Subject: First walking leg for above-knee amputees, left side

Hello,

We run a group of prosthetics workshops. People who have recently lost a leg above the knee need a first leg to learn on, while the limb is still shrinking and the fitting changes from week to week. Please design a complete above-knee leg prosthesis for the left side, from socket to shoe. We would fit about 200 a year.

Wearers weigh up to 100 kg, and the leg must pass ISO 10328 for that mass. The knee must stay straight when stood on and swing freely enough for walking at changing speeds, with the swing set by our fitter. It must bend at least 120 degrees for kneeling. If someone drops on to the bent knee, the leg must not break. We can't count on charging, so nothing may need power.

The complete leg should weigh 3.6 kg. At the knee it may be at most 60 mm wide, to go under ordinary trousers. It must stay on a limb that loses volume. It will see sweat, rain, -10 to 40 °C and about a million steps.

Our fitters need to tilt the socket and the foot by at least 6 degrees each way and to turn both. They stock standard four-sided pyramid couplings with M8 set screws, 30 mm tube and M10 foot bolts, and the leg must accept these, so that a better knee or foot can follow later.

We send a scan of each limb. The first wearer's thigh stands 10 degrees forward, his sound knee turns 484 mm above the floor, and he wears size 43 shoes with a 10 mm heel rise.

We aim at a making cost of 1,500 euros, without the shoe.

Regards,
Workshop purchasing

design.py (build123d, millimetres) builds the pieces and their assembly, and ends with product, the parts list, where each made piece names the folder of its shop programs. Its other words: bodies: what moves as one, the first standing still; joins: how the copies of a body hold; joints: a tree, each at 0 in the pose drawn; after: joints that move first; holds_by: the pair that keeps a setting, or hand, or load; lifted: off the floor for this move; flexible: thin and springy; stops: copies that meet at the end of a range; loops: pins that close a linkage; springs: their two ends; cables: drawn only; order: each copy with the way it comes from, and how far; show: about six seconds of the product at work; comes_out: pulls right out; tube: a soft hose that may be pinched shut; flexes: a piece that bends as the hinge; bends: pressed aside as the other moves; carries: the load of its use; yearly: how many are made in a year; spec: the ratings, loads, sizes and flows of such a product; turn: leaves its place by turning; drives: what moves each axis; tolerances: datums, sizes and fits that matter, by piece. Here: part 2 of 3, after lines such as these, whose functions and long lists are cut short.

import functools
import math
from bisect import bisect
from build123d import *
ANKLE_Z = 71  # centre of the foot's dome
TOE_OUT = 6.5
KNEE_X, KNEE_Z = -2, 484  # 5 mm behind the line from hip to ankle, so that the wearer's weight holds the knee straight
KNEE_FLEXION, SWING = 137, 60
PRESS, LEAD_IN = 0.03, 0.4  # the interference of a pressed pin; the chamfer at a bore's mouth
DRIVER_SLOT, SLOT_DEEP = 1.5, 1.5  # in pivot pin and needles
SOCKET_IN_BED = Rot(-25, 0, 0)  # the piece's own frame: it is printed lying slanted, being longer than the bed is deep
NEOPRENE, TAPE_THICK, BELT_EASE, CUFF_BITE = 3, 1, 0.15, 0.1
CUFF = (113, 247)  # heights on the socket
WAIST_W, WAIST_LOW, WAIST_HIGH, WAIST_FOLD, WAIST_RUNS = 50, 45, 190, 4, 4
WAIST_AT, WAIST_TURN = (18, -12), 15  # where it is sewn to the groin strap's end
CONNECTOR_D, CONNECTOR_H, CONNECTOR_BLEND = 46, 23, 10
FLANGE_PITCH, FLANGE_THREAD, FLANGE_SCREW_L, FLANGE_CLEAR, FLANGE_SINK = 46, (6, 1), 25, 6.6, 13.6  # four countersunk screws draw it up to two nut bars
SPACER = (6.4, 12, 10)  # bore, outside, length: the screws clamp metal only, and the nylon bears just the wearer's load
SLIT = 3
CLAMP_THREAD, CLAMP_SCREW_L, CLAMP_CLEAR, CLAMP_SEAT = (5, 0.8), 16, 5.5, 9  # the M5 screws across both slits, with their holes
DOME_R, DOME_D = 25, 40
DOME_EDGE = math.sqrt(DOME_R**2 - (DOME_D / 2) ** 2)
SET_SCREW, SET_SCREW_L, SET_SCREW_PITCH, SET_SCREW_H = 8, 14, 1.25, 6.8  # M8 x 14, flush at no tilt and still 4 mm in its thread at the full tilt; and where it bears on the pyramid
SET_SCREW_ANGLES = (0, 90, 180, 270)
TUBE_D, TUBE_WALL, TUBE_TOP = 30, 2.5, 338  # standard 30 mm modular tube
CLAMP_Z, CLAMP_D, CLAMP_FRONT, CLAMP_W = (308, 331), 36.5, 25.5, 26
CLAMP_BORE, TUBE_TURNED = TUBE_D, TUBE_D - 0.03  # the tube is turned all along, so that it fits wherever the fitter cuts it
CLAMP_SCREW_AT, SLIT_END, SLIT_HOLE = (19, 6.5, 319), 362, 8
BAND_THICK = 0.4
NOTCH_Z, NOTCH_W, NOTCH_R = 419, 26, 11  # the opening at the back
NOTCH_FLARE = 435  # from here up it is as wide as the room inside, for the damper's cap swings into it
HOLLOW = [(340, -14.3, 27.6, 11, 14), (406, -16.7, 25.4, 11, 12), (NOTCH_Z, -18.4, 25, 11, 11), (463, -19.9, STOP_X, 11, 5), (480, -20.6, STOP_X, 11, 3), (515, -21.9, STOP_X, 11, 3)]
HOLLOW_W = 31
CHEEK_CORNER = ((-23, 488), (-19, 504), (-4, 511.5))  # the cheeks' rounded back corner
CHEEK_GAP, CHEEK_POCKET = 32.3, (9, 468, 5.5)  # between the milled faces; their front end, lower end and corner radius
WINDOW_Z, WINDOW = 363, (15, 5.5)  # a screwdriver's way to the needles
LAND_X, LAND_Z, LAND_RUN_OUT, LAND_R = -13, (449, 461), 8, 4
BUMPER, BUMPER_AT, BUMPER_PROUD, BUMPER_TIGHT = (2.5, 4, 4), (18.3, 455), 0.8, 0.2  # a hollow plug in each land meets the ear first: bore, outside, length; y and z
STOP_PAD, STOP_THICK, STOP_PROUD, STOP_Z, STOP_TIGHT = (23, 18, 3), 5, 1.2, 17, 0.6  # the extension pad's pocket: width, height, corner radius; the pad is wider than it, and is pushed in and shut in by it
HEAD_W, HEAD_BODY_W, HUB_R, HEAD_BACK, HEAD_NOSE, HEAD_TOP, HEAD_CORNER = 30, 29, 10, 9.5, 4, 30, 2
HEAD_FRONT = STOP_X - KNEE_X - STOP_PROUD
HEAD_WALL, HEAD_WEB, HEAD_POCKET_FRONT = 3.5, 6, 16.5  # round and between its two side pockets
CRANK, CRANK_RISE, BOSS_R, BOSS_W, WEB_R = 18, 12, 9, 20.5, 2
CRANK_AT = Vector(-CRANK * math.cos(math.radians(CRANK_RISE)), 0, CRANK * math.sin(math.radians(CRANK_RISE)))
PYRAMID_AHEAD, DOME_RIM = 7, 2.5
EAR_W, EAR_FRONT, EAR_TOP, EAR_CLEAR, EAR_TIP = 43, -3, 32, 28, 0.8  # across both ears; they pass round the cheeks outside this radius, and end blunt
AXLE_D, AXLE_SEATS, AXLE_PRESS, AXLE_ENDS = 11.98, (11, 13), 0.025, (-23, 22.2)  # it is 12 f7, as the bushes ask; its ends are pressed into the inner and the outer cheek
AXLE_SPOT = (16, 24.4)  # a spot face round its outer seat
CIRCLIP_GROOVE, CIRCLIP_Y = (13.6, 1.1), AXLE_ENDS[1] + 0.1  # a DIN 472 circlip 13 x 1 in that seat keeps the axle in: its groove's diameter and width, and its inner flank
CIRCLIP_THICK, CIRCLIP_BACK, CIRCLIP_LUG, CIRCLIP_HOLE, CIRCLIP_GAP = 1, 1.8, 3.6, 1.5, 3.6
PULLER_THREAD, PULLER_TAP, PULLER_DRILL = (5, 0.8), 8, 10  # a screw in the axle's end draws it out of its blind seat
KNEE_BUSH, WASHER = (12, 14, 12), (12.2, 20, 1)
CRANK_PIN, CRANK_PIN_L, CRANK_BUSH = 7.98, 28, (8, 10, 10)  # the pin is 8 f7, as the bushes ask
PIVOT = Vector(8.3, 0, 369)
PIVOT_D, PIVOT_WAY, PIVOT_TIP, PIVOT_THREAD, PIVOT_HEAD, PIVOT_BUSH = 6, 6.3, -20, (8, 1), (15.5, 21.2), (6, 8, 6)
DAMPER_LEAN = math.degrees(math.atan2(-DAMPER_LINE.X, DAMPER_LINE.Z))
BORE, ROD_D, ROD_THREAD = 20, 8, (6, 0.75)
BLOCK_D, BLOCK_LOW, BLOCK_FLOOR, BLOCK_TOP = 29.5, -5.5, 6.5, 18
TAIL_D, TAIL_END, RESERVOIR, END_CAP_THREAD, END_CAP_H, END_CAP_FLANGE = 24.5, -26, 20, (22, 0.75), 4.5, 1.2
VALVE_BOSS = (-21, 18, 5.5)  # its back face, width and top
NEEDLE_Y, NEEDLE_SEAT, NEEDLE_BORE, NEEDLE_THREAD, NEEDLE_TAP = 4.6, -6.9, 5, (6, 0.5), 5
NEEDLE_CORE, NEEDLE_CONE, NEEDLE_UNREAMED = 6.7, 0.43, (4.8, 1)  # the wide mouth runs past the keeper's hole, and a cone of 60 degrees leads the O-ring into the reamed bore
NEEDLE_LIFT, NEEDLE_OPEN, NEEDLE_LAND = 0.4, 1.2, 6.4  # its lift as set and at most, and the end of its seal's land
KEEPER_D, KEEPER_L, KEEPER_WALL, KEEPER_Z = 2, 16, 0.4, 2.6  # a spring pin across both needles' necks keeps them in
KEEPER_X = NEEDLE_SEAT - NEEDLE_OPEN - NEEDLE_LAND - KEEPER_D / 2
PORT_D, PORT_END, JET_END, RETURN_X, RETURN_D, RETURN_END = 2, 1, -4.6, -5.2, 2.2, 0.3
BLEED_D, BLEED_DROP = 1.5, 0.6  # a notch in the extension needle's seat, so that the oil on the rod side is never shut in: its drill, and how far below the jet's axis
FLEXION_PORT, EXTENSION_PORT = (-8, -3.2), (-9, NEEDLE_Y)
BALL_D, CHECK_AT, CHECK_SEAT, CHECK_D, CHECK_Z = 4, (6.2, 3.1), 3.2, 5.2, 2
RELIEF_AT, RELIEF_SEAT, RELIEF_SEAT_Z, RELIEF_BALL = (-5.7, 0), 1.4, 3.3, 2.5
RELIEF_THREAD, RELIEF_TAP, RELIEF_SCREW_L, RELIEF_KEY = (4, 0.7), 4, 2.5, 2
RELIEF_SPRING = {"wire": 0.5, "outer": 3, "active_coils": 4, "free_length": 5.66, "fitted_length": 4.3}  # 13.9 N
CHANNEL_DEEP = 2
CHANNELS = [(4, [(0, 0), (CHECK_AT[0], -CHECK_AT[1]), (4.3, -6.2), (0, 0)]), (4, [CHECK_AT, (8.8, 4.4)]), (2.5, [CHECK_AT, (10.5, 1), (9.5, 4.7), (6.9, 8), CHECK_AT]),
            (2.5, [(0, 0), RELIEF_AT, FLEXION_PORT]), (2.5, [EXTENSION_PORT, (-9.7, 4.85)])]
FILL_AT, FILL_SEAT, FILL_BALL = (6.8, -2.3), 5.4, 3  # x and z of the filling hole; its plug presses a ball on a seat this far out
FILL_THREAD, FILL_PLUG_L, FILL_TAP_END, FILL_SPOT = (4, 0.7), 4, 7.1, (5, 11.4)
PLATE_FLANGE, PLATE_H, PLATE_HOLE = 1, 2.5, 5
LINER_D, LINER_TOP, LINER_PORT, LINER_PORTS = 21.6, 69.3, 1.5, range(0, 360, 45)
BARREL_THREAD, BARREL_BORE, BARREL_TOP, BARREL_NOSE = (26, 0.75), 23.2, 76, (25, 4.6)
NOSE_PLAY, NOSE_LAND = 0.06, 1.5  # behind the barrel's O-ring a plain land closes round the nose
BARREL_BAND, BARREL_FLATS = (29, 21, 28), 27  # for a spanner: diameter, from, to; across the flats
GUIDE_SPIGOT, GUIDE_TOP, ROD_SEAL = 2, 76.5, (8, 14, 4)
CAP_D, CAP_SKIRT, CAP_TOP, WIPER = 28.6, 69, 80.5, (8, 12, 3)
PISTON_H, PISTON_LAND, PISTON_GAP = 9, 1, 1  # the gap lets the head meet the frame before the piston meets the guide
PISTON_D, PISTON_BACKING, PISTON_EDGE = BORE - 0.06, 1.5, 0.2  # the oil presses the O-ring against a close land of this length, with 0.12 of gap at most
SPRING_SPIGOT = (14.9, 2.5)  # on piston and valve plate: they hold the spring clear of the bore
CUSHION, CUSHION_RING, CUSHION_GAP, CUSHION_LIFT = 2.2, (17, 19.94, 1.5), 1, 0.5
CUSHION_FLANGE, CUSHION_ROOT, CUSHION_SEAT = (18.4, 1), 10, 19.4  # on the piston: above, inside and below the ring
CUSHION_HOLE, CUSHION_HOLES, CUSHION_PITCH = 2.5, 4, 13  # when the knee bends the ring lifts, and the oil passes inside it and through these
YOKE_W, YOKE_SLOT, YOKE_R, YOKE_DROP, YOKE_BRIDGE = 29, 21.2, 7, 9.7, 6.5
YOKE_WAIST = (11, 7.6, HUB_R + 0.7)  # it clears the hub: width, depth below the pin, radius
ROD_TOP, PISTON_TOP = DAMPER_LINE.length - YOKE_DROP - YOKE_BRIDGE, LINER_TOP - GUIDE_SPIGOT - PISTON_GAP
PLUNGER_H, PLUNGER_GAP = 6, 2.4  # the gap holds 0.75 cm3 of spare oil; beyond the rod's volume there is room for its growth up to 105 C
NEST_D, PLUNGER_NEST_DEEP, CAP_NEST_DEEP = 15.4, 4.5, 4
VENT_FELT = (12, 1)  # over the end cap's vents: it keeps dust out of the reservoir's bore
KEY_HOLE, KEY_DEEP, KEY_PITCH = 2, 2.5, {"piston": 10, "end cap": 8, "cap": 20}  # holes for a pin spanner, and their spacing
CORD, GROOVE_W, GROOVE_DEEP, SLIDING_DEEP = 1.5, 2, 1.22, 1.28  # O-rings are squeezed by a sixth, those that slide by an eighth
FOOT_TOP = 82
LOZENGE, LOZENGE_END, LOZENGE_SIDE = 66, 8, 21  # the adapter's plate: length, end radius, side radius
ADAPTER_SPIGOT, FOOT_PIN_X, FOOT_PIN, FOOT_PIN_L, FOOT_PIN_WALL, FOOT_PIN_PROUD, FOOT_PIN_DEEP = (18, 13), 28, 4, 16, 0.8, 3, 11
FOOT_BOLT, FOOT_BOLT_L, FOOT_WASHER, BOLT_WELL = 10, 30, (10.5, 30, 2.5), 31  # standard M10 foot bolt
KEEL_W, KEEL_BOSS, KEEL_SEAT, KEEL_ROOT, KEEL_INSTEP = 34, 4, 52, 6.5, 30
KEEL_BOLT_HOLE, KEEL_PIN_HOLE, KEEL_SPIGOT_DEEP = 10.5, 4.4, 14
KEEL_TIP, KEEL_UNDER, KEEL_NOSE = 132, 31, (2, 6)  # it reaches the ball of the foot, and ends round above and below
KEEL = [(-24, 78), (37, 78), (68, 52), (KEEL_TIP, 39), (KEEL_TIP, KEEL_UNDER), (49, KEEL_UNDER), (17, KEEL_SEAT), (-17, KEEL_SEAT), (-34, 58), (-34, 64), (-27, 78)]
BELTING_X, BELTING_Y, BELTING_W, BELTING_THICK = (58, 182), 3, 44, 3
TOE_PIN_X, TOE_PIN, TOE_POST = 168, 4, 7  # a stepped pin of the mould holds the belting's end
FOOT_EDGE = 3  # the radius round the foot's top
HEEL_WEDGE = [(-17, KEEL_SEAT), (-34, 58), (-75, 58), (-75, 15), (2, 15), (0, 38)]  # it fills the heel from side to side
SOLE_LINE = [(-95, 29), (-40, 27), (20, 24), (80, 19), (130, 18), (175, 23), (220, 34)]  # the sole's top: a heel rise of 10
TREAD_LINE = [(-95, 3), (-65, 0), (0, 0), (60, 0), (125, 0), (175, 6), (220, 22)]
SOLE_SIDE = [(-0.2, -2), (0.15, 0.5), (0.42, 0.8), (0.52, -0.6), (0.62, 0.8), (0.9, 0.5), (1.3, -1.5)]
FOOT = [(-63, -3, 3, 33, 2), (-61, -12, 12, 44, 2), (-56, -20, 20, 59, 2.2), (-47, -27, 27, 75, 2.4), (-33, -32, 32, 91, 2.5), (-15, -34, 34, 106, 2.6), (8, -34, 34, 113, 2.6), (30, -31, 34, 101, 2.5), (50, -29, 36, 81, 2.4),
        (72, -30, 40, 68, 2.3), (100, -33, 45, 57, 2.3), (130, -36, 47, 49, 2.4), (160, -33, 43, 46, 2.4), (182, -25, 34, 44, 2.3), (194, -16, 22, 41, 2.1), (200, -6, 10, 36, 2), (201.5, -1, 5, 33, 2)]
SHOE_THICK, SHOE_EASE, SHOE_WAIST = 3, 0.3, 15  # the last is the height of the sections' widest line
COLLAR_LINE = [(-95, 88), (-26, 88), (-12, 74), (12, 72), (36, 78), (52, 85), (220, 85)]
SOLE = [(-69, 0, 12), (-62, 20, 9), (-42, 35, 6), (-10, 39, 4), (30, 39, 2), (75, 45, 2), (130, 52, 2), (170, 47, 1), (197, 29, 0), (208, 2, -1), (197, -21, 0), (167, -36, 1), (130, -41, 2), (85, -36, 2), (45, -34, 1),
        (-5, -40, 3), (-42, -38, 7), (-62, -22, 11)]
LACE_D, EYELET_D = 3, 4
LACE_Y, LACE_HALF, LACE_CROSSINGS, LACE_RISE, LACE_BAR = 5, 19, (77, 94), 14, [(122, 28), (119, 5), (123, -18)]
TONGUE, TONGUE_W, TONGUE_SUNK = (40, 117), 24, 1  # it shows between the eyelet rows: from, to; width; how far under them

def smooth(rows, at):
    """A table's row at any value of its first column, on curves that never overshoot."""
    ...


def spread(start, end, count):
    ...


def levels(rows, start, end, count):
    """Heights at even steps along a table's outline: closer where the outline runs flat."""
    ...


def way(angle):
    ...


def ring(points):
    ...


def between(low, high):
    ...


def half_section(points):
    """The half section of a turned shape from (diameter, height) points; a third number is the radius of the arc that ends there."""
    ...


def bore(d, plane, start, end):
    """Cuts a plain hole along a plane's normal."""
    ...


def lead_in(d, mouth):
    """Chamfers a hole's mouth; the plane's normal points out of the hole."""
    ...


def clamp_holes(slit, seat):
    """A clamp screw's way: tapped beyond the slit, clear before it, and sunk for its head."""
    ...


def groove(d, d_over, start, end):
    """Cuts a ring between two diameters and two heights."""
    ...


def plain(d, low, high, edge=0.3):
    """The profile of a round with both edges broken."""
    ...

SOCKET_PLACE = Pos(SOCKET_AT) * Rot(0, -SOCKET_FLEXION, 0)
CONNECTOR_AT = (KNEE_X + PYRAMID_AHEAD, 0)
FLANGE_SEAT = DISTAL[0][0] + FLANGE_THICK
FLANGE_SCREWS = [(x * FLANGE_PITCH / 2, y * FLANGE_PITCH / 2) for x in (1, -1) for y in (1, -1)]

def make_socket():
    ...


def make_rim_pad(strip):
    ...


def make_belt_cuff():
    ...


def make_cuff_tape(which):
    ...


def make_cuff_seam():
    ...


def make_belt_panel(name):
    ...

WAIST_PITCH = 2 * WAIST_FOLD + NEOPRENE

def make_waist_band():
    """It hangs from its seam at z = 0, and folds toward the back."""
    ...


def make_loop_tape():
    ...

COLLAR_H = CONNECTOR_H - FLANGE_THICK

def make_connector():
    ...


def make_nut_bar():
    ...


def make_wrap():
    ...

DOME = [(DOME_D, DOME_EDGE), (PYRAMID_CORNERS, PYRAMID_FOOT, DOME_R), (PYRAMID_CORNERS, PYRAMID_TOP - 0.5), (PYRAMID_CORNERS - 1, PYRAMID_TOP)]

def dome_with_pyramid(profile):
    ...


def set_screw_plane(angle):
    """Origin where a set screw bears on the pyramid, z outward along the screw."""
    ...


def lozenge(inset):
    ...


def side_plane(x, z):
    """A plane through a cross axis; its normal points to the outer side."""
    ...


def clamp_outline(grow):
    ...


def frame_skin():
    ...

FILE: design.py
def frame_hollow():
    """The room that is milled in the frame from the top, by a cutter that leans back."""
    with BuildPart() as hollow:
        for z, back, front, r_back, r_front in HOLLOW:
            with BuildSketch(Plane.XY.offset(z)) as section:
                with Locations(((back + front) / 2, 0)):
                    Rectangle(front - back, HOLLOW_W)
                fillet(section.vertices().group_by(Axis.X)[0], r_back)
                fillet(section.vertices().group_by(Axis.X)[-1], r_front)
        loft(ruled=True)
        fillet(hollow.edges().group_by(Axis.Z)[0], 1)
        with BuildSketch(Plane.YZ) as notch:
            top, flare = HOLLOW[-1][0], NOTCH_FLARE
            Polygon((-NOTCH_W / 2, NOTCH_Z), (NOTCH_W / 2, NOTCH_Z), (HOLLOW_W / 2, flare), (HOLLOW_W / 2, top), (-HOLLOW_W / 2, top), (-HOLLOW_W / 2, flare), align=None)
            fillet(notch.vertices().group_by(Axis.Y)[0], NOTCH_R)
        extrude(amount=-30)
    return hollow.part


@functools.cache
def frame_outside():
    with BuildPart() as frame:
        add(frame_skin())
        with BuildSketch(Plane.XZ):
            with BuildLine():
                ThreePointArc(*CHEEK_CORNER)
                Polyline(CHEEK_CORNER[-1], (CHEEK_CORNER[-1][0], 520), (-30, 520), (-30, CHEEK_CORNER[0][1]), CHEEK_CORNER[0])
            make_face()
        extrude(amount=30, both=True, mode=Mode.SUBTRACT)
        with BuildSketch(Plane.XZ) as land:
            (low, high), out = LAND_Z, LAND_X - LAND_RUN_OUT
            Polygon((out, low - LAND_RUN_OUT), (LAND_X, low), (LAND_X, high), (out, high + LAND_RUN_OUT), align=None)
            fillet(land.vertices().group_by(Axis.X)[-1], LAND_R)
        extrude(amount=30, both=True, mode=Mode.SUBTRACT)
        extrude(Pos(0, 0, CLAMP_Z[0]) * clamp_outline(0), CLAMP_Z[1] - CLAMP_Z[0])
    return frame.part


def make_knee_frame():
    axle, pivot, screw = side_plane(KNEE_X, KNEE_Z), side_plane(PIVOT.X, PIVOT.Z), side_plane(CLAMP_SCREW_AT[0], CLAMP_SCREW_AT[2])
    with BuildPart() as frame:
        add(frame_outside())
        add(frame_hollow(), mode=Mode.SUBTRACT)
        with BuildSketch(Plane.YZ.offset(CHEEK_POCKET[0])):  # the faces for the thrust washers
            with Locations((0, CHEEK_POCKET[1])):
                RectangleRounded(CHEEK_GAP, 60, CHEEK_POCKET[2], align=(Align.CENTER, Align.MIN))
        extrude(amount=-50, mode=Mode.SUBTRACT)
        with BuildSketch(Plane.YZ.offset(-5)):
            with Locations((0, WINDOW_Z)):
                SlotOverall(*WINDOW)
        extrude(amount=-20, mode=Mode.SUBTRACT)
        revolve(half_section(CLAMP_INSIDE), Axis.Z, mode=Mode.SUBTRACT)
        bore(AXLE_SEATS[0], axle, AXLE_ENDS[0], 0)  # blind in the inner cheek
        lead_in(AXLE_SEATS[0], axle.offset(-CHEEK_GAP / 2))
        bore(AXLE_SEATS[1], axle, 0, 30)
        bore(AXLE_SPOT[0], axle, AXLE_SPOT[1], 30)
        lead_in(AXLE_SEATS[1], axle.offset(AXLE_SPOT[1]))
        bore(CIRCLIP_GROOVE[0], axle, CIRCLIP_Y, CIRCLIP_Y + CIRCLIP_GROOVE[1])
        bore(PIVOT_D, pivot, PIVOT_TIP, 0)
        bore(PIVOT_THREAD[0], pivot, 0, 30)
        clamp_holes(screw, CLAMP_SCREW_AT[1])
        with BuildSketch(Plane.YZ):
            with Locations((0, SLIT_END)):
                Rectangle(SLIT, SLIT_END - CLAMP_Z[0], align=(Align.CENTER, Align.MAX))
                Circle(SLIT_HOLE / 2)
        extrude(amount=40, mode=Mode.SUBTRACT)
        for seat in BUMPER_SEATS:
            bore(BUMPER[1] - BUMPER_TIGHT, seat, 0, BUMPER[2])
    return frame.part


def make_flexion_bumper():
    return make_sleeve_bush(*BUMPER)


BUMPER_SEATS = [Plane((LAND_X + BUMPER[2] - BUMPER_PROUD, side * BUMPER_AT[0], BUMPER_AT[1]), x_dir=(0, 1, 0), z_dir=(-1, 0, 0)) for side in (-1, 1)]
CLAMP_INSIDE = [(CLAMP_BORE + 1, CLAMP_Z[0]), (CLAMP_BORE, CLAMP_Z[0] + 0.5), (CLAMP_BORE, TUBE_TOP), (TUBE_D - 2 * TUBE_WALL, TUBE_TOP), (TUBE_D - 2 * TUBE_WALL, HOLLOW[0][0] + 1)]


def make_band():
    with BuildPart() as band:
        extrude(clamp_outline(BAND_THICK), CLAMP_Z[1] - CLAMP_Z[0])
        extrude(clamp_outline(0), CLAMP_Z[1] - CLAMP_Z[0], mode=Mode.SUBTRACT)
    return band.part


def head_outline(crank):
    """The knee head from the side, with or without its crank; the sketch's y is the head's z."""
    boss = Vector(CRANK_AT.X, CRANK_AT.Z)
    nose = Vector(HEAD_FRONT, HEAD_NOSE)
    chin = way(math.degrees(math.atan2(nose.Y, nose.X) - math.acos(HUB_R / nose.length))) * HUB_R
    with BuildSketch() as outline:
        Circle(HUB_R)
        Polygon((-HEAD_BACK, 0), (0, 0), chin, nose, (HEAD_FRONT, HEAD_TOP), (-HEAD_BACK, HEAD_TOP), align=None)
        fillet(outline.vertices().sort_by_distance(nose)[0], HEAD_NOSE)
        if crank:
            with Locations(boss):
                Circle(BOSS_R)
            brow, web = boss + way(112) * BOSS_R, way(-90 - CRANK_RISE)
            neck = Vector(-HEAD_BACK, brow.Y + (-HEAD_BACK - brow.X) * math.tan(math.radians(22)))
            Polygon(boss, (0, 0), neck, brow, align=None)
            along = (CRANK**2 + (HUB_R + WEB_R) ** 2 - (BOSS_R + WEB_R) ** 2) / (2 * CRANK)
            hollow = boss.normalized() * along + web * math.sqrt((HUB_R + WEB_R) ** 2 - along**2)
            with BuildSketch(mode=Mode.ADD):
                Polygon(boss, hollow, (0, 0), align=None)
                with Locations(hollow):
                    Circle(WEB_R, mode=Mode.SUBTRACT)
            fillet(outline.vertices().sort_by_distance(neck)[0], 5)
    return outline.sketch


def head_pocket():
    """The outline of the pocket that lightens each side of the head."""
    with BuildSketch() as outline:
        Polygon((HEAD_WALL - HEAD_BACK, 0), (HEAD_POCKET_FRONT, 0), (HEAD_POCKET_FRONT, HEAD_TOP - HEAD_WALL), (HEAD_WALL - HEAD_BACK, HEAD_TOP - HEAD_WALL), align=None)
        Polygon((0, 0), (HEAD_POCKET_FRONT, 0), (HEAD_POCKET_FRONT, HEAD_NOSE), (0, HEAD_NOSE), align=None, mode=Mode.SUBTRACT)
        Circle(HUB_R + 0.5, mode=Mode.SUBTRACT)
        fillet(outline.vertices(), HEAD_CORNER)
    return outline.sketch


def ear_outline():
    """The ears from the side: their face lies on the cheeks' lands at full flexion."""
    behind, normal = KNEE_X - LAND_X, way(180 - KNEE_FLEXION)
    along = way(270 - KNEE_FLEXION)
    tip = normal * behind + along * ((EAR_TOP - normal.Y * (behind + EAR_TIP)) / along.Y)
    with BuildSketch() as outline:
        Polygon(normal * behind, (EAR_FRONT, HUB_R), (EAR_FRONT, EAR_TOP), tip + normal * EAR_TIP, tip, align=None)
        Circle(EAR_CLEAR, mode=Mode.SUBTRACT)
        fillet(outline.vertices().group_by(Axis.X)[-1], HEAD_CORNER / 2)
    return outline.sketch


DOME_BASE = DOME_EDGE - DOME_RIM
HEAD_DOME = Pos(PYRAMID_AHEAD, 0, HEAD_TOP - DOME_BASE)
HEAD_BORES = [(KNEE_BUSH[1], Vector(0, 0, 0), HEAD_W / 2), (CRANK_BUSH[1], CRANK_AT, BOSS_W / 2)]


def head_body(dome, hub_w):
    """Body, crank, ears and pyramid in one piece, before it is bored."""
    with BuildPart() as head:
        extrude(Plane.XZ * head_outline(crank=False), HEAD_BODY_W / 2, both=True)
        extrude(Plane.XZ * head_outline(crank=True), BOSS_W / 2, both=True)
        with BuildSketch(Plane.XY.offset(-HUB_R)):
            with Locations((HEAD_FRONT, 0)):
                RectangleRounded(3 * HEAD_FRONT, HEAD_BODY_W, HEAD_CORNER, align=(Align.MAX, Align.CENTER))
        extrude(amount=HUB_R + HEAD_TOP, mode=Mode.INTERSECT)
        for side in (1, -1):
            with BuildPart(mode=Mode.SUBTRACT) as pocket:
                extrude(Plane.XZ.offset(side * HEAD_WEB / 2) * head_pocket(), side * HEAD_W)
                fillet(pocket.edges(), HEAD_CORNER / 2)
        with BuildSketch(Plane.XZ):
            Circle(HUB_R)
        extrude(amount=hub_w / 2, both=True)
        extrude(Plane.XZ * ear_outline(), EAR_W / 2, both=True)
        add(HEAD_DOME * dome_with_pyramid([(DOME_D, DOME_BASE), *dome]))
    return head.part


def stop_outline(more=0):
    with BuildSketch() as outline:
        RectangleRounded(STOP_PAD[0] + more, STOP_PAD[1], STOP_PAD[2])
    return outline.sketch


STOP_SEAT = Plane((HEAD_FRONT + STOP_PROUD - STOP_THICK, 0, STOP_Z), x_dir=(0, 1, 0), z_dir=(1, 0, 0))


def make_knee_head():
    with BuildPart() as head:
        add(head_body(DOME, HEAD_W))
        for d, at, half in HEAD_BORES:
            plane = side_plane(at.X, at.Z)
            bore(d, plane, -half, half)
            lead_in(d, plane.offset(half))
            lead_in(d, plane.reverse().offset(half))
        extrude(STOP_SEAT * stop_outline(), STOP_THICK, mode=Mode.SUBTRACT)
        front = head.faces().filter_by(Plane.YZ).sort_by(Axis.X)[-1]
        chamfer(front.inner_wires()[0].edges(), LEAD_IN)
    return head.part


def make_stop_pad():
    with BuildPart() as pad:
        extrude(stop_outline(STOP_TIGHT), STOP_THICK)
    return pad.part


def make_turned(outside, inside=None, grooves=()):
    with BuildPart() as piece:
        revolve(half_section(outside), Axis.Z)
        if inside:
            revolve(half_section(inside), Axis.Z, mode=Mode.SUBTRACT)
        for sizes in grooves:
            groove(*sizes)
    return piece.part


def slotted(piece, top, deep):
    """A screw's end with its slot."""
    with BuildPart() as screw:
        add(piece)
        with Locations((0, 0, top)):
            Box(30, DRIVER_SLOT, 2 * deep, mode=Mode.SUBTRACT)
    return screw.part


AXLE_INNER, AXLE_OUTER = (seat + AXLE_PRESS for seat in AXLE_SEATS)
AXLE_STEP = CHEEK_GAP / 2 + 0.1
AXLE = [(AXLE_INNER - 0.6, AXLE_ENDS[0]), (AXLE_INNER, AXLE_ENDS[0] + 0.5), (AXLE_INNER, 0.3 - AXLE_STEP), (AXLE_D, 1.1 - AXLE_STEP), (AXLE_D, AXLE_STEP - 0.1), (AXLE_OUTER, AXLE_STEP + 0.7),
        (AXLE_OUTER, AXLE_ENDS[1] - 0.3), (AXLE_OUTER - 0.6, AXLE_ENDS[1])]
CRANK_PIN_PROFILE = plain(CRANK_PIN, -CRANK_PIN_L / 2, CRANK_PIN_L / 2, 0.4)
PIVOT_PIN = [(PIVOT_D - 1, PIVOT_TIP), (PIVOT_D - 0.02, PIVOT_TIP + 0.5), (PIVOT_D - 0.02, PIVOT_HEAD[0]), (PIVOT_THREAD[0] - 1.2, PIVOT_HEAD[0]), (PIVOT_THREAD[0], PIVOT_HEAD[0] + 0.6), (PIVOT_THREAD[0], PIVOT_HEAD[1] - 0.6),
             (PIVOT_THREAD[0] - 1.2, PIVOT_HEAD[1])]


def make_thrust_washer():
    return make_sleeve_bush(*WASHER)


def make_axle():
    with BuildPart() as axle:
        revolve(half_section(AXLE), Axis.Z)
        bore(PULLER_THREAD[0], Plane.XY.offset(AXLE_ENDS[1]), -PULLER_TAP, 0)
        bore(PULLER_THREAD[0] - PULLER_THREAD[1], Plane.XY.offset(AXLE_ENDS[1]), -PULLER_DRILL, 0)
    return axle.part


def make_crank_pin():
    return make_turned(CRANK_PIN_PROFILE)


def make_pivot_pin():
    return slotted(make_turned(PIVOT_PIN), PIVOT_HEAD[1], SLOT_DEEP)


# ================================================================ damper
# Bending drives oil from under the piston through the flexion needle to the reservoir, and from there past a ball to the rod side.
# Straightening drives it from the rod side down the gap round the liner, through the extension needle, and past the other ball back under the piston.
# If the wearer drops on the bent knee with the needle set firm, the relief valve lets the oil by and the knee gives way.
# If the knee is forced straight with the extension needle shut, the oil leaves by the notch in its seat.
TAIL = [(TAIL_D - 0.8, TAIL_END), (TAIL_D, TAIL_END + 0.4), (TAIL_D, BLOCK_LOW)]
RESERVOIR_RELIEF = (END_CAP_THREAD[0] + 0.3, RESERVOIR, TAIL_END + END_CAP_H, TAIL_END + END_CAP_H + 1.6)
RESERVOIR_BORE = [(END_CAP_THREAD[0], TAIL_END), (END_CAP_THREAD[0], RESERVOIR_RELIEF[3]), (RESERVOIR + 0.6, RESERVOIR_RELIEF[3]), (RESERVOIR, RESERVOIR_RELIEF[3] + 0.8), (RESERVOIR, BLOCK_LOW)]
COLLAR_GROOVE = (BARREL_NOSE[0] + 2 * GROOVE_DEEP, BARREL_BORE, BLOCK_FLOOR, BLOCK_FLOOR + GROOVE_W)
COLLAR_RELIEF = (BARREL_THREAD[0] + 0.3, BARREL_BORE, COLLAR_GROOVE[3] + NOSE_LAND, COLLAR_GROOVE[3] + NOSE_LAND + 1.2)
COLLAR_BORE = [(BARREL_NOSE[0] + NOSE_PLAY, BLOCK_FLOOR), (BARREL_NOSE[0] + NOSE_PLAY, COLLAR_RELIEF[2] + 0.3), (BARREL_THREAD[0], COLLAR_RELIEF[2] + 0.6), (BARREL_THREAD[0], BLOCK_TOP)]
BUSH_SEAT = BLOCK_D / 2 - 0.75 - PIVOT_BUSH[2]


def block_outline():
    with BuildSketch() as outline:
        Circle(BLOCK_D / 2)
        Rectangle(-VALVE_BOSS[0], VALVE_BOSS[1], align=(Align.MAX, Align.CENTER))
        fillet(outline.vertices().group_by(Axis.X)[0], 1.5)
        fillet([v for v in outline.vertices() if abs(v.center().length - BLOCK_D / 2) < 0.01 and v.X < 0], 4.5)
    return outline.sketch

def channel_outline():
    with BuildSketch() as outline:
        for wide, points in CHANNELS:
            for a, b in zip(points, points[1:]):
                SlotCenterPoint((Vector(a) + b) / 2, b, wide)
    return outline.sketch


def needle_plane(y):
    """Origin on a needle's seat, z toward the back."""
    return Plane((NEEDLE_SEAT, y, 0), x_dir=(0, 1, 0), z_dir=(-1, 0, 0))


def make_valve_block():
    with BuildPart() as block:
        extrude(Pos(0, 0, BLOCK_LOW) * block_outline(), VALVE_BOSS[2] - BLOCK_LOW)
        revolve(half_section(TAIL), Axis.Z)
        with BuildSketch(Plane.XY.offset(VALVE_BOSS[2])):
            Circle(BLOCK_D / 2)
        extrude(amount=BLOCK_TOP - VALVE_BOSS[2])
        revolve(half_section(RESERVOIR_BORE), Axis.Z, mode=Mode.SUBTRACT)
        revolve(half_section(COLLAR_BORE), Axis.Z, mode=Mode.SUBTRACT)
        groove(*RESERVOIR_RELIEF)
        groove(*COLLAR_GROOVE)
        groove(*COLLAR_RELIEF)
        extrude(Pos(0, 0, BLOCK_FLOOR) * channel_outline(), -CHANNEL_DEEP, mode=Mode.SUBTRACT)
        for side, port in ((-1, FLEXION_PORT), (1, EXTENSION_PORT)):
            needle, back = needle_plane(side * NEEDLE_Y), NEEDLE_SEAT - VALVE_BOSS[0]
            core = NEEDLE_THREAD[0] - NEEDLE_THREAD[1]
            bore(NEEDLE_UNREAMED[0], needle, 0, back)
            bore(NEEDLE_BORE, needle, NEEDLE_UNREAMED[1], back)
            add(Solid.make_cone(NEEDLE_BORE / 2, core / 2, NEEDLE_CONE, needle.offset(back - NEEDLE_CORE - NEEDLE_CONE)), mode=Mode.SUBTRACT)
            bore(core, needle, back - NEEDLE_CORE, back)
            bore(NEEDLE_THREAD[0], needle, back - NEEDLE_TAP, back)
            bore(PORT_D, needle, NEEDLE_SEAT - JET_END, 0)
            bore(PORT_D, Plane((*port, 0)), PORT_END, BLOCK_FLOOR)
            bore(RETURN_D, Plane((RETURN_X, side * NEEDLE_Y, 0)), BLOCK_LOW, RETURN_END)
            check = Plane((CHECK_AT[0], side * CHECK_AT[1], 0))
            bore(CHECK_D, check, CHECK_Z, BLOCK_FLOOR)
            bore(CHECK_SEAT, check, BLOCK_LOW, CHECK_Z)
            bore(PIVOT_BUSH[1], Plane((0, 0, 0), z_dir=(0, side, 0)), BUSH_SEAT, BLOCK_D)
        bore(BLEED_D, Plane((0, NEEDLE_Y, -BLEED_DROP), z_dir=(1, 0, 0)), NEEDLE_SEAT, RETURN_X)
        relief = Plane((*RELIEF_AT, 0))
        bore(RELIEF_SEAT, relief, RELIEF_SEAT_Z, BLOCK_FLOOR)
        bore(RELIEF_THREAD[0] - RELIEF_THREAD[1], relief, BLOCK_LOW, RELIEF_SEAT_Z)
        bore(RELIEF_THREAD[0], relief, BLOCK_LOW, BLOCK_LOW + RELIEF_TAP)
        bore(PIVOT_WAY, side_plane(0, 0), -BLOCK_D, BLOCK_D)
        bore(KEEPER_D, side_plane(KEEPER_X, KEEPER_Z), -BLOCK_D, BLOCK_D)
        fill = side_plane(*FILL_AT).reverse()
        bore(PORT_D, fill, CHECK_AT[1], FILL_SEAT)
        bore(FILL_THREAD[0] - FILL_THREAD[1], fill, FILL_SEAT, BLOCK_D)
        bore(FILL_THREAD[0], fill, FILL_TAP_END, BLOCK_D)
        bore(FILL_SPOT[0], fill, FILL_SPOT[1], BLOCK_D)
    return block.part


# a needle, from where its cone meets the seat's edge
NEEDLE = [(0.8, -1.65), (3, 1.35), (3, 3.4), (NEEDLE_BORE - 0.5, 3.4), (NEEDLE_BORE - 0.06, 3.6), (NEEDLE_BORE - 0.06, 9.8), (NEEDLE_THREAD[0], 10.3), (NEEDLE_THREAD[0], 13.4), (NEEDLE_THREAD[0] - 0.8, 13.8)]
NEEDLE_GROOVE = (3.4, NEEDLE_THREAD[0], 4, 5.4)
NEEDLE_NECK = (3, NEEDLE_THREAD[0], NEEDLE_LAND, NEEDLE_LAND + NEEDLE_OPEN + KEEPER_D + 0.2)
SPRING_SEAT = BLOCK_FLOOR + PLATE_H
PLATE = [(LINER_D, BLOCK_FLOOR), (LINER_D, BLOCK_FLOOR + PLATE_FLANGE), (BORE - 0.03, BLOCK_FLOOR + PLATE_FLANGE), (BORE - 0.03, SPRING_SEAT - 0.3), (BORE - 0.6, SPRING_SEAT), (SPRING_SPIGOT[0], SPRING_SEAT),
         *plain(SPRING_SPIGOT[0], SPRING_SEAT, SPRING_SEAT + SPRING_SPIGOT[1], 0.6)[2:]]
LINER_BOTTOM = BLOCK_FLOOR + PLATE_FLANGE
LINER = [(LINER_D, LINER_BOTTOM), (LINER_D, LINER_TOP)]
LINER_INSIDE = [(BORE + 0.6, LINER_BOTTOM), (BORE, LINER_BOTTOM + 0.7), (BORE, LINER_TOP - 0.6), (BORE + 0.5, LINER_TOP)]  # the piston enters from below, so its O-ring never meets the ports
LINER_PORT_Z = PISTON_TOP - CUSHION_FLANGE[1] - CUSHION_LIFT - CUSHION - LINER_PORT / 2
BARREL = [(BARREL_NOSE[0] - 0.5, BLOCK_FLOOR), (BARREL_NOSE[0], BLOCK_FLOOR + 0.5), (BARREL_NOSE[0], BLOCK_FLOOR + BARREL_NOSE[1] - 0.5), (BARREL_THREAD[0], BLOCK_FLOOR + BARREL_NOSE[1]),
          (BARREL_THREAD[0], BARREL_BAND[1]), *plain(*BARREL_BAND), (BARREL_THREAD[0], BARREL_BAND[2]), (BARREL_THREAD[0], BARREL_TOP - 0.5), (BARREL_THREAD[0] - 1, BARREL_TOP)]
BARREL_INSIDE = [(BARREL_BORE, BLOCK_FLOOR), (BARREL_BORE, BARREL_TOP - 1), (BARREL_BORE + 0.7, BARREL_TOP)]
GUIDE = [(BORE - 0.6, LINER_TOP - GUIDE_SPIGOT), (BORE - 0.03, LINER_TOP - GUIDE_SPIGOT + 0.3), (BORE - 0.03, LINER_TOP), (BARREL_BORE - 0.65, LINER_TOP), (BARREL_BORE - 0.05, LINER_TOP + 0.3), (BARREL_BORE - 0.05, GUIDE_TOP)]
SEAL_FLOOR = GUIDE_TOP - ROD_SEAL[2] - 0.6
GUIDE_INSIDE = [(ROD_D, LINER_TOP - GUIDE_SPIGOT), (ROD_D, SEAL_FLOOR), (ROD_SEAL[1], SEAL_FLOOR), (ROD_SEAL[1], GUIDE_TOP - 0.5), (ROD_SEAL[1] + 0.5, GUIDE_TOP)]
GUIDE_GROOVE = (BARREL_BORE - 2 * GROOVE_DEEP, BARREL_BORE, LINER_TOP + 1.5, LINER_TOP + 1.5 + GROOVE_W)
CAP = [(CAP_D - 0.6, CAP_SKIRT), (CAP_D, CAP_SKIRT + 0.3), (CAP_D, CAP_TOP - 1.5), (CAP_D - 3, CAP_TOP)]
WIPER_SEAT = WIPER[1] - 0.15
CAP_INSIDE = [(BARREL_THREAD[0], CAP_SKIRT), (BARREL_THREAD[0], GUIDE_TOP), (ROD_D + 0.3, GUIDE_TOP), (ROD_D + 0.3, CAP_TOP - WIPER[2]), (WIPER_SEAT, CAP_TOP - WIPER[2]), (WIPER_SEAT, CAP_TOP - 0.3), (WIPER_SEAT + 0.6, CAP_TOP)]
CAP_RELIEF = (BARREL_THREAD[0] + 0.3, BARREL_BORE, GUIDE_TOP - 1.2, GUIDE_TOP)
PISTON_LOW = PISTON_TOP - PISTON_H
PISTON_GROOVE = (BORE - 2 * SLIDING_DEEP, BORE, PISTON_LOW + PISTON_LAND, PISTON_LOW + PISTON_LAND + GROOVE_W)
CUSHION_GROOVE = (CUSHION_ROOT, BORE, PISTON_TOP - CUSHION_FLANGE[1] - CUSHION_LIFT - CUSHION_RING[2], PISTON_TOP - CUSHION_FLANGE[1])
PISTON_STEP = PISTON_GROOVE[3] + PISTON_BACKING + PISTON_EDGE  # with the knee straight it still leaves 0.6 of each port open
PISTON = [*plain(SPRING_SPIGOT[0], PISTON_LOW - SPRING_SPIGOT[1], PISTON_LOW, 0.6)[:2], (SPRING_SPIGOT[0], PISTON_LOW), *plain(PISTON_D, PISTON_LOW, PISTON_STEP, PISTON_EDGE)[:3],
          (CUSHION_SEAT, PISTON_STEP), (CUSHION_SEAT, CUSHION_GROOVE[2] + 0.5), (CUSHION_FLANGE[0], CUSHION_GROOVE[2] + 1), *plain(CUSHION_FLANGE[0], PISTON_LOW, PISTON_TOP)[2:]]
ROD_GROUND = ROD_D - 0.05  # before its chrome
ROD_ENDS = (PISTON[0][1] + 0.2, ROD_TOP + YOKE_BRIDGE - 0.2)
ROD = [(ROD_THREAD[0] - 1, ROD_ENDS[0]), (ROD_THREAD[0], ROD_ENDS[0] + 0.5), (ROD_THREAD[0], PISTON_TOP), (ROD_GROUND - 0.4, PISTON_TOP), (ROD_GROUND, PISTON_TOP + 0.6), (ROD_GROUND, ROD_TOP), (ROD_THREAD[0], ROD_TOP),
       (ROD_THREAD[0], ROD_ENDS[1] - 0.5), (ROD_THREAD[0] - 1, ROD_ENDS[1])]
ROD_RELIEFS = [(ROD_THREAD[0] - 1.1, ROD_D, PISTON_TOP - 1.2, PISTON_TOP), (ROD_THREAD[0] - 1.1, ROD_D, ROD_TOP, ROD_TOP + 1.2)]
PLUNGER_TOP = BLOCK_LOW - PLUNGER_GAP
PLUNGER = plain(RESERVOIR - 0.06, PLUNGER_TOP - PLUNGER_H, PLUNGER_TOP)
PLUNGER_GROOVE = (RESERVOIR - 2 * SLIDING_DEEP, RESERVOIR, PLUNGER_TOP - 1.2 - GROOVE_W, PLUNGER_TOP - 1.2)
PLUNGER_NEST = [(NEST_D, PLUNGER_TOP - PLUNGER_H), (NEST_D, PLUNGER_TOP - PLUNGER_H + PLUNGER_NEST_DEEP)]
END_CAP = [*plain(TAIL_D, TAIL_END - END_CAP_FLANGE, TAIL_END)[:2], (TAIL_D, TAIL_END), (END_CAP_THREAD[0], TAIL_END), *plain(END_CAP_THREAD[0], TAIL_END, TAIL_END + END_CAP_H, 0.4)[2:]]
END_CAP_RELIEF = (END_CAP_THREAD[0] - 1.1, TAIL_D, TAIL_END, TAIL_END + 1.2)
END_CAP_NEST = [(NEST_D, TAIL_END + END_CAP_H - CAP_NEST_DEEP), (NEST_D, TAIL_END + END_CAP_H)]


def make_needle():
    return slotted(make_turned(NEEDLE, grooves=[NEEDLE_GROOVE, NEEDLE_NECK]), NEEDLE[-1][1], SLOT_DEEP)


def make_valve_plate():
    return make_turned(PLATE, [(PLATE_HOLE, BLOCK_FLOOR), (PLATE_HOLE, PLATE[-1][1])])


def make_liner():
    with BuildPart() as liner:
        add(make_turned(LINER, LINER_INSIDE))
        for angle in LINER_PORTS:
            bore(LINER_PORT, Plane((0, 0, LINER_PORT_Z), z_dir=way(angle)), 0, LINER_D)
    return liner.part


def make_barrel():
    with BuildPart() as barrel:
        add(make_turned(BARREL, BARREL_INSIDE))
        Box(BARREL_FLATS, 2 * BLOCK_D, 2 * BARREL_TOP, mode=Mode.INTERSECT)
    return barrel.part


def make_rod_guide():
    return make_turned(GUIDE, GUIDE_INSIDE, [GUIDE_GROOVE])


def make_cap():
    return with_key_holes(make_turned(CAP, CAP_INSIDE, [CAP_RELIEF]), KEY_PITCH["cap"], CAP_TOP - KEY_DEEP, CAP_TOP)


def with_key_holes(piece, pitch, low, high):
    with BuildPart() as part:
        add(piece)
        for x in (pitch / 2, -pitch / 2):
            bore(KEY_HOLE, Plane((x, 0, 0)), low, high)
    return part.part


CUSHION_WAYS = [way(360 * k / CUSHION_HOLES) * CUSHION_PITCH / 2 for k in range(CUSHION_HOLES)]


def make_piston():
    turned = make_turned(PISTON, [(ROD_THREAD[0], PISTON[0][1]), (ROD_THREAD[0], PISTON_TOP)], [PISTON_GROOVE, CUSHION_GROOVE])
    with BuildPart() as piston:
        add(with_key_holes(turned, KEY_PITCH["piston"], PISTON[0][1], PISTON[0][1] + KEY_DEEP))
        for at in CUSHION_WAYS:
            bore(CUSHION_HOLE, Plane(at), CUSHION_GROOVE[3], PISTON_TOP)
    return piston.part


def make_cushion_ring():
    with BuildPart() as cushion:
        add(make_sleeve_bush(*CUSHION_RING))
        Box(BORE, CUSHION_GAP, BORE, align=(Align.MIN, Align.CENTER, Align.CENTER), mode=Mode.SUBTRACT)
    return cushion.part


def make_piston_rod():
    return make_turned(ROD, grooves=ROD_RELIEFS)


def make_plunger():
    return make_turned(PLUNGER, PLUNGER_NEST, [PLUNGER_GROOVE])


def make_end_cap():
    return with_key_holes(make_turned(END_CAP, END_CAP_NEST, [END_CAP_RELIEF]), KEY_PITCH["end cap"], END_CAP[0][1], END_CAP[-1][1])  # they vent the spring's room too


def make_vent_felt():
    with BuildPart() as felt:
        Cylinder(VENT_FELT[0] / 2, VENT_FELT[1], align=(Align.CENTER, Align.CENTER, Align.MIN))
    return felt.part


def yoke_outline():
    waist, down, radius = YOKE_WAIST
    with BuildSketch() as outline:
        Circle(YOKE_R)
        Rectangle(2 * YOKE_R, YOKE_DROP + YOKE_BRIDGE, align=(Align.CENTER, Align.MAX))
        fillet(outline.vertices().group_by(Axis.Y)[0], 1)
        with Locations([(x * (waist / 2 + radius), -down) for x in (1, -1)]):
            Circle(radius, mode=Mode.SUBTRACT)
    return outline.sketch


def make_yoke():
    with BuildPart() as yoke:
        extrude(Plane.XZ * yoke_outline(), YOKE_W / 2, both=True)
        add(between((-20, -YOKE_SLOT / 2, -YOKE_DROP), (20, YOKE_SLOT / 2, 20)), mode=Mode.SUBTRACT)
        bore(CRANK_PIN - PRESS, side_plane(0, 0), -YOKE_W, YOKE_W)
        for side in (side_plane(0, 0), side_plane(0, 0).reverse()):
            lead_in(CRANK_PIN - PRESS, side.offset(YOKE_W / 2))
        bore(ROD_THREAD[0], Plane.XY, -YOKE_DROP - YOKE_BRIDGE, 0)
    return yoke.part


def make_spring(spring):
    return make_sleeve_bush(spring["outer"] - 2 * spring["wire"], spring["outer"], spring["fitted_length"])


# ================================================================ foot and shoe
def slab(low, high):
    """All that lies between two lines of the side view."""
    with BuildPart() as body:
        with BuildSketch(Plane.XZ):
            with BuildLine():
                for line in (low, high):
                    Spline(*((x, smooth(line, x)[0]) for x in spread(line[0][0], line[-1][0], 46)))
                Line(low[0], high[0])
                Line(low[-1], high[-1])
            make_face()
        extrude(amount=70, both=True)
    return body.part


def level(z):
    return [(SOLE_LINE[0][0], z), (SOLE_LINE[-1][0], z)]


@functools.cache
def foot_skin(by):
    """The foot's shape, moved outward."""
    sections, first, last = [], FOOT[0][0], FOOT[-1][0]
    for x in levels([row[:4] for row in FOOT], first, last, 44):
        right, left, top, fullness = smooth(FOOT, x)
        a, b = smooth(FOOT, max(x - 1, first)), smooth(FOOT, min(x + 1, last))
        shift = by * (math.exp((first - x) / 12) * -1 + math.exp((x - last) / 12))
        wide = (left - right) / 2 + by * min(math.hypot(1, (b[1] - a[1] - b[0] + a[0]) / 4), 1.1)
        high = top - SHOE_WAIST + by * min(math.hypot(1, (b[2] - a[2]) / 2), 1.4)
        turns = [(math.cos(t), math.sin(t)) for t in spread(-math.pi / 2, 1.5 * math.pi, 33)[:-1]]
        shape = [(c, s, (abs(c) ** fullness + abs(s) ** fullness) ** (-1 / fullness)) for c, s in turns]
        sections.append(ring([Vector(x + shift, (left + right) / 2 + wide * c * r, SHOE_WAIST + high * s * r) for c, s, r in shape]))
    return Solid.make_loft(sections)


def make_keel():
    with BuildPart() as keel:
        add(keel_room())
        bore(KEEL_BOLT_HOLE, Plane.XY, 0, FOOT_TOP)
        bore(ADAPTER_SPIGOT[0], Plane.XY, FOOT_TOP - KEEL_SPIGOT_DEEP, FOOT_TOP)
        lead_in(ADAPTER_SPIGOT[0], Plane.XY.offset(FOOT_TOP))
        bore(KEEL_PIN_HOLE, Plane((FOOT_PIN_X, 0, 0)), FOOT_TOP - FOOT_PIN_DEEP, FOOT_TOP)
    return keel.part


def keel_boss():
    """The part of the keel that comes through the foot's skin, under the adapter."""
    with BuildSketch() as outline:
        add(lozenge(1))
        with Locations((KEEL[0][0], 0)):
            Rectangle(LOZENGE, KEEL_W, align=(Align.MIN, Align.CENTER), mode=Mode.INTERSECT)
    return outline.sketch


def heel_room():
    """The open heel that the mould leaves in the foot, from side to side."""
    with BuildPart() as room:
        with BuildSketch(Plane.XZ):
            Polygon(*HEEL_WEDGE, align=None)
        extrude(amount=50, both=True)
    return room.part


def make_heel_wedge():
    with BuildPart() as wedge:
        add(foot_outside() & heel_room())
        bore(BOLT_WELL, Plane.XY, 0, KEEL_SEAT)
    return wedge.part


@functools.cache
def foot_outside():
    with BuildPart() as foot:
        add(foot_skin(0))
        add(slab(SOLE_LINE, level(FOOT_TOP)), mode=Mode.INTERSECT)
        fillet(foot.faces().sort_by(Axis.Z)[-1].edges(), FOOT_EDGE)
    return foot.part


def keel_side(corners):
    with BuildSketch(Plane.XZ) as side:
        Polygon(*corners[::-1], align=None)
        for corner, radius in ((KEEL[2], KEEL_INSTEP), (KEEL[6], KEEL_ROOT), *zip(KEEL[3:5], KEEL_NOSE)):
            fillet(side.vertices().sort_by_distance(corner)[0], radius)
    return side.sketch


def keel_room():
    """The keel before it is drilled: the room that it takes in the foot."""
    with BuildPart() as room:
        extrude(keel_side(KEEL), KEEL_W / 2, both=True)
        extrude(Pos(0, 0, FOOT_TOP - KEEL_BOSS) * keel_boss(), KEEL_BOSS)
    return room.part


BELTING_Z = KEEL_UNDER - BELTING_THICK


def belting_room():
    with BuildPart() as room:
        with BuildSketch(Plane.XY.offset(BELTING_Z)) as outline:
            with Locations((BELTING_X[0], BELTING_Y)):
                Rectangle(BELTING_X[1] - BELTING_X[0] - BELTING_W / 2, BELTING_W, align=(Align.MIN, Align.CENTER))
            with Locations((BELTING_X[1] - BELTING_W / 2, BELTING_Y)):
                Circle(BELTING_W / 2)
        extrude(amount=BELTING_THICK)
    return room.part


def make_toe_belting():
    with BuildPart() as belting:
        add(belting_room())
        bore(TOE_PIN, Plane((TOE_PIN_X, BELTING_Y, 0)), BELTING_Z, KEEL_UNDER)
    return belting.part


def sole_hollows():
    """The bolt's well, and the hole that the mould's post leaves under the belting."""
    with BuildPart() as hollows:
        Cylinder(BOLT_WELL / 2, KEEL_SEAT, align=(Align.CENTER, Align.CENTER, Align.MIN))
        with Locations((TOE_PIN_X, BELTING_Y)):
            Cylinder(TOE_POST / 2, BELTING_Z, align=(Align.CENTER, Align.CENTER, Align.MIN))
    return hollows.part


def make_foot_body():
    with BuildPart() as foot:
        add(foot_outside())
        add([keel_room(), belting_room(), heel_room(), sole_hollows()], mode=Mode.SUBTRACT)
    return foot.part


EYELETS = [*((x + rise, LACE_Y + side * LACE_HALF) for x in LACE_CROSSINGS for rise in (0, LACE_RISE) for side in (1, -1) if rise == 0 or x == LACE_CROSSINGS[-1]), LACE_BAR[0], LACE_BAR[-1]]


def make_shoe_upper():
    with BuildPart() as throat:
        with BuildSketch(Plane.XY.offset(2 * SHOE_WAIST)):
            with Locations((sum(TONGUE) / 2, LACE_Y)):
                RectangleRounded(TONGUE[1] - TONGUE[0], TONGUE_W, TONGUE_W / 4)
        extrude(amount=FOOT_TOP)
        add(foot_skin(SHOE_EASE + SHOE_THICK - TONGUE_SUNK), mode=Mode.SUBTRACT)
    with BuildPart() as upper:
        add(foot_skin(SHOE_EASE + SHOE_THICK) & slab(SOLE_LINE, COLLAR_LINE))
        add(foot_skin(SHOE_EASE), mode=Mode.SUBTRACT)
        add(throat.part, mode=Mode.SUBTRACT)
        with BuildSketch(Plane.XY.offset(2 * SHOE_WAIST)):
            with Locations(EYELETS):
                Circle(EYELET_D / 2)
        extrude(amount=FOOT_TOP, mode=Mode.SUBTRACT)
    return upper.part


def make_shoe_sole():
    sections = []
    for share, swell_out in SOLE_SIDE:
        points = []
        for k, (x, y, flare) in enumerate(SOLE):
            before, after = SOLE[k - 1], SOLE[(k + 1) % len(SOLE)]
            out = Vector(before[1] - after[1], after[0] - before[0]).normalized()
            low, high = smooth(TREAD_LINE, x)[0], smooth(SOLE_LINE, x)[0]
            points.append(Vector(x, y, low + (high - low) * share) + out * (flare * (1 - max(share, 0.15)) + swell_out))
        sections.append(points)
    ends = [[Vector(p.X, p.Y, z) for p in points] for points, z in ((sections[0], -12), (sections[-1], 48))]
    with BuildPart() as sole:
        add(Solid.make_loft([ring(points) for points in (ends[0], *sections, ends[1])], ruled=True))
        add(slab(TREAD_LINE, SOLE_LINE), mode=Mode.INTERSECT)
    return sole.part


# ================================================================ standard parts
def make_sleeve_bush(inner, outer, length):
    with BuildPart() as bush:
        with BuildSketch():
            Circle(outer / 2)
            Circle(inner / 2, mode=Mode.SUBTRACT)
        extrude(amount=length)
    return bush.part


def make_wrapped_bush(inner, outer, length):
    return make_turned([(outer - 0.4, 0), (outer, 0.6), (outer, length - 0.6), (outer - 0.4, length)], [(inner + 0.4, 0), (inner, 0.2), (inner, length - 0.2), (inner + 0.4, length)])


def make_lip_seal(inner, outer, high):
    """A U-cup with its heel on z = 0."""
    r, w = inner / 2, (outer - inner) / 2
    with BuildPart() as seal:
        with BuildSketch(Plane.XZ):
            corners = ((0.5, 0.55), (0.3, 1), (0.12, 1), (0, 0.82), (0.05, 0.4), (0.05, 0), (0.95, 0), (1, 0.1), (1, 0.82), (0.88, 1), (0.7, 1))
            Polygon(*((r + w * u, high * v) for u, v in corners), align=None)
        revolve(axis=Axis.Z)
    return seal.part


def make_o_ring(inner, cord):
    with BuildPart() as seal:
        Torus((inner + cord) / 2, cord / 2)
    return seal.part


def make_ball(d):
    with BuildPart() as ball:
        Sphere(d / 2)
    return ball.part


def on_seat(ball, seat):
    """How far a ball's centre stands off the mouth of the hole that it shuts."""
    return math.sqrt(ball**2 - seat**2) / 2


def make_spring_pin(d, length, wall):
    with BuildPart() as pin:
        Cylinder(d / 2, length)
        chamfer(pin.edges().filter_by(GeomType.CIRCLE), wall + 0.05, wall / 2)
        Cylinder(d / 2 - wall, length, mode=Mode.SUBTRACT)
        with Locations((0, -d / 2, 0)):
            Box(0.12 * d, d, length, mode=Mode.SUBTRACT)
    return pin.part


def make_circlip():
    """A bore circlip as it lies in its groove; it thins toward its lugs."""
    outer = CIRCLIP_GROOVE[0] / 2
    reach, across = outer - CIRCLIP_LUG + CIRCLIP_HOLE, CIRCLIP_GAP / 2 + CIRCLIP_HOLE  # a plier hole from the middle of the ring, and of the gap
    turn = math.asin(across / reach)
    with BuildPart() as circlip:
        with BuildSketch() as flat:
            Circle(outer + CIRCLIP_BACK)
            with Locations((0, -0.2 * CIRCLIP_BACK)):
                Circle(outer - 0.8 * CIRCLIP_BACK, mode=Mode.SUBTRACT)
            with Locations(Rot(0, 0, math.degrees(turn)) * Pos(-CIRCLIP_GAP / 4, -outer)):
                Rectangle(2 * CIRCLIP_HOLE + CIRCLIP_GAP / 2, 2 * CIRCLIP_LUG)
            mirror(about=Plane.YZ)
            Circle(outer, mode=Mode.INTERSECT)
            Rectangle(CIRCLIP_GAP, 2 * outer, align=(Align.CENTER, Align.MAX), mode=Mode.SUBTRACT)
            fillet(flat.vertices(), 0.2 * CIRCLIP_BACK)
            with Locations([(side * across, -reach * math.cos(turn)) for side in (-1, 1)]):
                Circle(CIRCLIP_HOLE / 2, mode=Mode.SUBTRACT)
        extrude(amount=CIRCLIP_THICK)
    return circlip.part


def make_screw(d, length, key, head=None):
    """A socket screw with a head (diameter, height), or a set screw."""
    top = head[1] if head else 0
    shank = [(d - 1.2 * min(d / 4.5, 1), -length), (d, min(0.6, 0.12 * d) - length), (d, 0)]
    with BuildPart() as screw:
        revolve(half_section(shank + ([(head[0], 0), (head[0], top - d / 10), (head[0] - d / 5, top)] if head else [])), Axis.Z)
        with BuildSketch(Plane.XY.offset(top)):
            RegularPolygon(key / 2, 6, major_radius=False)
        extrude(amount=-min(0.55 * d, 0.39 * length), mode=Mode.SUBTRACT)
    return screw.part


def make_hollow_screw(d, length, key):
    """A lock screw whose hexagon runs right through."""
    with BuildPart() as screw:
        revolve(half_section(plain(d, 0, length)), Axis.Z)
        with BuildSketch():
            RegularPolygon(key / 2, 6, major_radius=False)
        extrude(amount=length, mode=Mode.SUBTRACT)
    return screw.part


def make_spacer(inner, outer, length):
    return make_turned(plain(outer, 0, length, 0.2), [(inner + 0.3, 0), (inner, 0.15), (inner, length - 0.15), (inner + 0.3, length)])


def make_countersunk_screw(d, length, key):
    with BuildPart() as screw:
        revolve(half_section([(d - 1.2, -length), (d, 0.6 - length), (d, -0.62 * d), (2.24 * d, 0)]), Axis.Z)
        with BuildSketch():
            RegularPolygon(key / 2, 6, major_radius=False)
        extrude(amount=-0.44 * d, mode=Mode.SUBTRACT)
    return screw.part


# ================================================================ places
KNEE = Pos(KNEE_X, 0, KNEE_Z)
UPPER_JOINT = KNEE * HEAD_DOME
CONNECTOR = Pos(*CONNECTOR_AT, FLANGE_SEAT - CONNECTOR_H)
DAMPER = Pos(PIVOT) * Rot(0, -DAMPER_LEAN, 0)
SHOD = Rot(0, 0, TOE_OUT)
LOWER_JOINT = SHOD * Pos(0, 0, ANKLE_Z)
ACROSS = Rot(-90, 0, 0)  # turns a piece's z to the outer side
AXLE_LINE = KNEE * ACROSS
CRANK_LINE = KNEE * Pos(CRANK_AT) * ACROSS
NEEDLES = [DAMPER * Location(needle_plane(y)) * Pos(0, 0, NEEDLE_LIFT) for y in (-NEEDLE_Y, NEEDLE_Y)]
FILLING = DAMPER * Location(side_plane(*FILL_AT).reverse()) * Pos(0, 0, FILL_SEAT + on_seat(FILL_BALL, PORT_D))
RELIEF = DAMPER * Pos(*RELIEF_AT, RELIEF_SEAT_Z - on_seat(RELIEF_BALL, RELIEF_SEAT))  # the ball's centre
RELIEF_SPRING_TOP = -on_seat(RELIEF_BALL, RELIEF_SPRING["outer"] - 2 * RELIEF_SPRING["wire"])
RELIEF_SPRING_SEAT = RELIEF_SPRING_TOP - RELIEF_SPRING["fitted_length"]
WAIST = SOCKET_PLACE * Pos(*WAIST_AT, CUFF[1]) * Rot(0, 0, WAIST_TURN)

SET_SCREWS = [joint * Location(set_screw_plane(a)) * Pos(0, 0, SET_SCREW_L) for joint in (UPPER_JOINT, LOWER_JOINT) for a in SET_SCREW_ANGLES]
BUSH_SEATS = (0.5 - HEAD_W / 2, HEAD_W / 2 - 0.5 - KNEE_BUSH[2])
FLANGE_SCREW_SEATS = [CONNECTOR * Pos(x, y, COLLAR_H + FLANGE_SINK / 2 - 1.12 * FLANGE_THREAD[0]) * Rot(180, 0, 0) for x, y in FLANGE_SCREWS]


def up(z):
    return Pos(0, 0, z)


def in_groove(sizes):
    return up((sizes[2] + sizes[3]) / 2)


if __name__ == "__main__":
    set_screw, cap_screw, flange_screw = make_screw(SET_SCREW, SET_SCREW_L, 4), make_screw(CLAMP_THREAD[0], CLAMP_SCREW_L, 4, (8.5, 5)), make_countersunk_screw(FLANGE_THREAD[0], FLANGE_SCREW_L, 4)
    needle, ball, washer, needle_seal, nut_bar = make_needle(), make_ball(BALL_D), make_thrust_washer(), make_o_ring(3.2, 1), make_nut_bar()
    knee_bush, crank_bush, pivot_bush = make_wrapped_bush(*KNEE_BUSH), make_wrapped_bush(*CRANK_BUSH), make_wrapped_bush(*PIVOT_BUSH)
    spacer, bumper = make_spacer(*SPACER), make_flexion_bumper()
    assembly = Compound(children=[
        SOCKET_IN_BED.inverse() * make_socket(),  # Socket-1
        SOCKET_PLACE * make_rim_pad("inner"),  # Inner rim pad-1
        SOCKET_PLACE * make_rim_pad("outer"),  # Outer rim pad-1
        SOCKET_PLACE * make_rim_pad("wing"),  # Wing rim pad-1
        SOCKET_PLACE * make_belt_cuff(),  # Belt cuff-1
        SOCKET_PLACE * make_cuff_tape("hem"),  # Cuff hem-1
        SOCKET_PLACE * make_cuff_tape("band"),  # Cuff band-1
        SOCKET_PLACE * make_cuff_tape("binding"),  # Cuff binding-1
        SOCKET_PLACE * make_cuff_seam(),  # Cuff seam-1
        SOCKET_PLACE * make_belt_panel("Hip panel"),  # Hip panel-1
        SOCKET_PLACE * make_belt_panel("Rear strap"),  # Rear strap-1
        SOCKET_PLACE * make_belt_panel("Front strap"),  # Front strap-1
        SOCKET_PLACE * make_belt_panel("Groin strap"),  # Groin strap-1
        SOCKET_PLACE * make_belt_panel("Rear binding"),  # Rear binding-1
        SOCKET_PLACE * make_belt_panel("Front binding"),  # Front binding-1
        SOCKET_PLACE * make_belt_panel("Groin binding"),  # Groin binding-1
        SOCKET_PLACE * make_belt_panel("Hook patch"),  # Hook patch-1
        WAIST * make_waist_band(),  # Waist band-1
        WAIST * Pos((1 - WAIST_RUNS) * WAIST_PITCH - NEOPRENE / 2, 0, WAIST_HIGH - CUFF[1]) * make_loop_tape(),  # Loop tape-1
        make_wrap(),  # Wrap-1
        CONNECTOR * make_connector(),  # Connector-1
        *[CONNECTOR * Pos(x, y, CONNECTOR_H) * spacer for x, y in FLANGE_SCREWS],  # Spacer
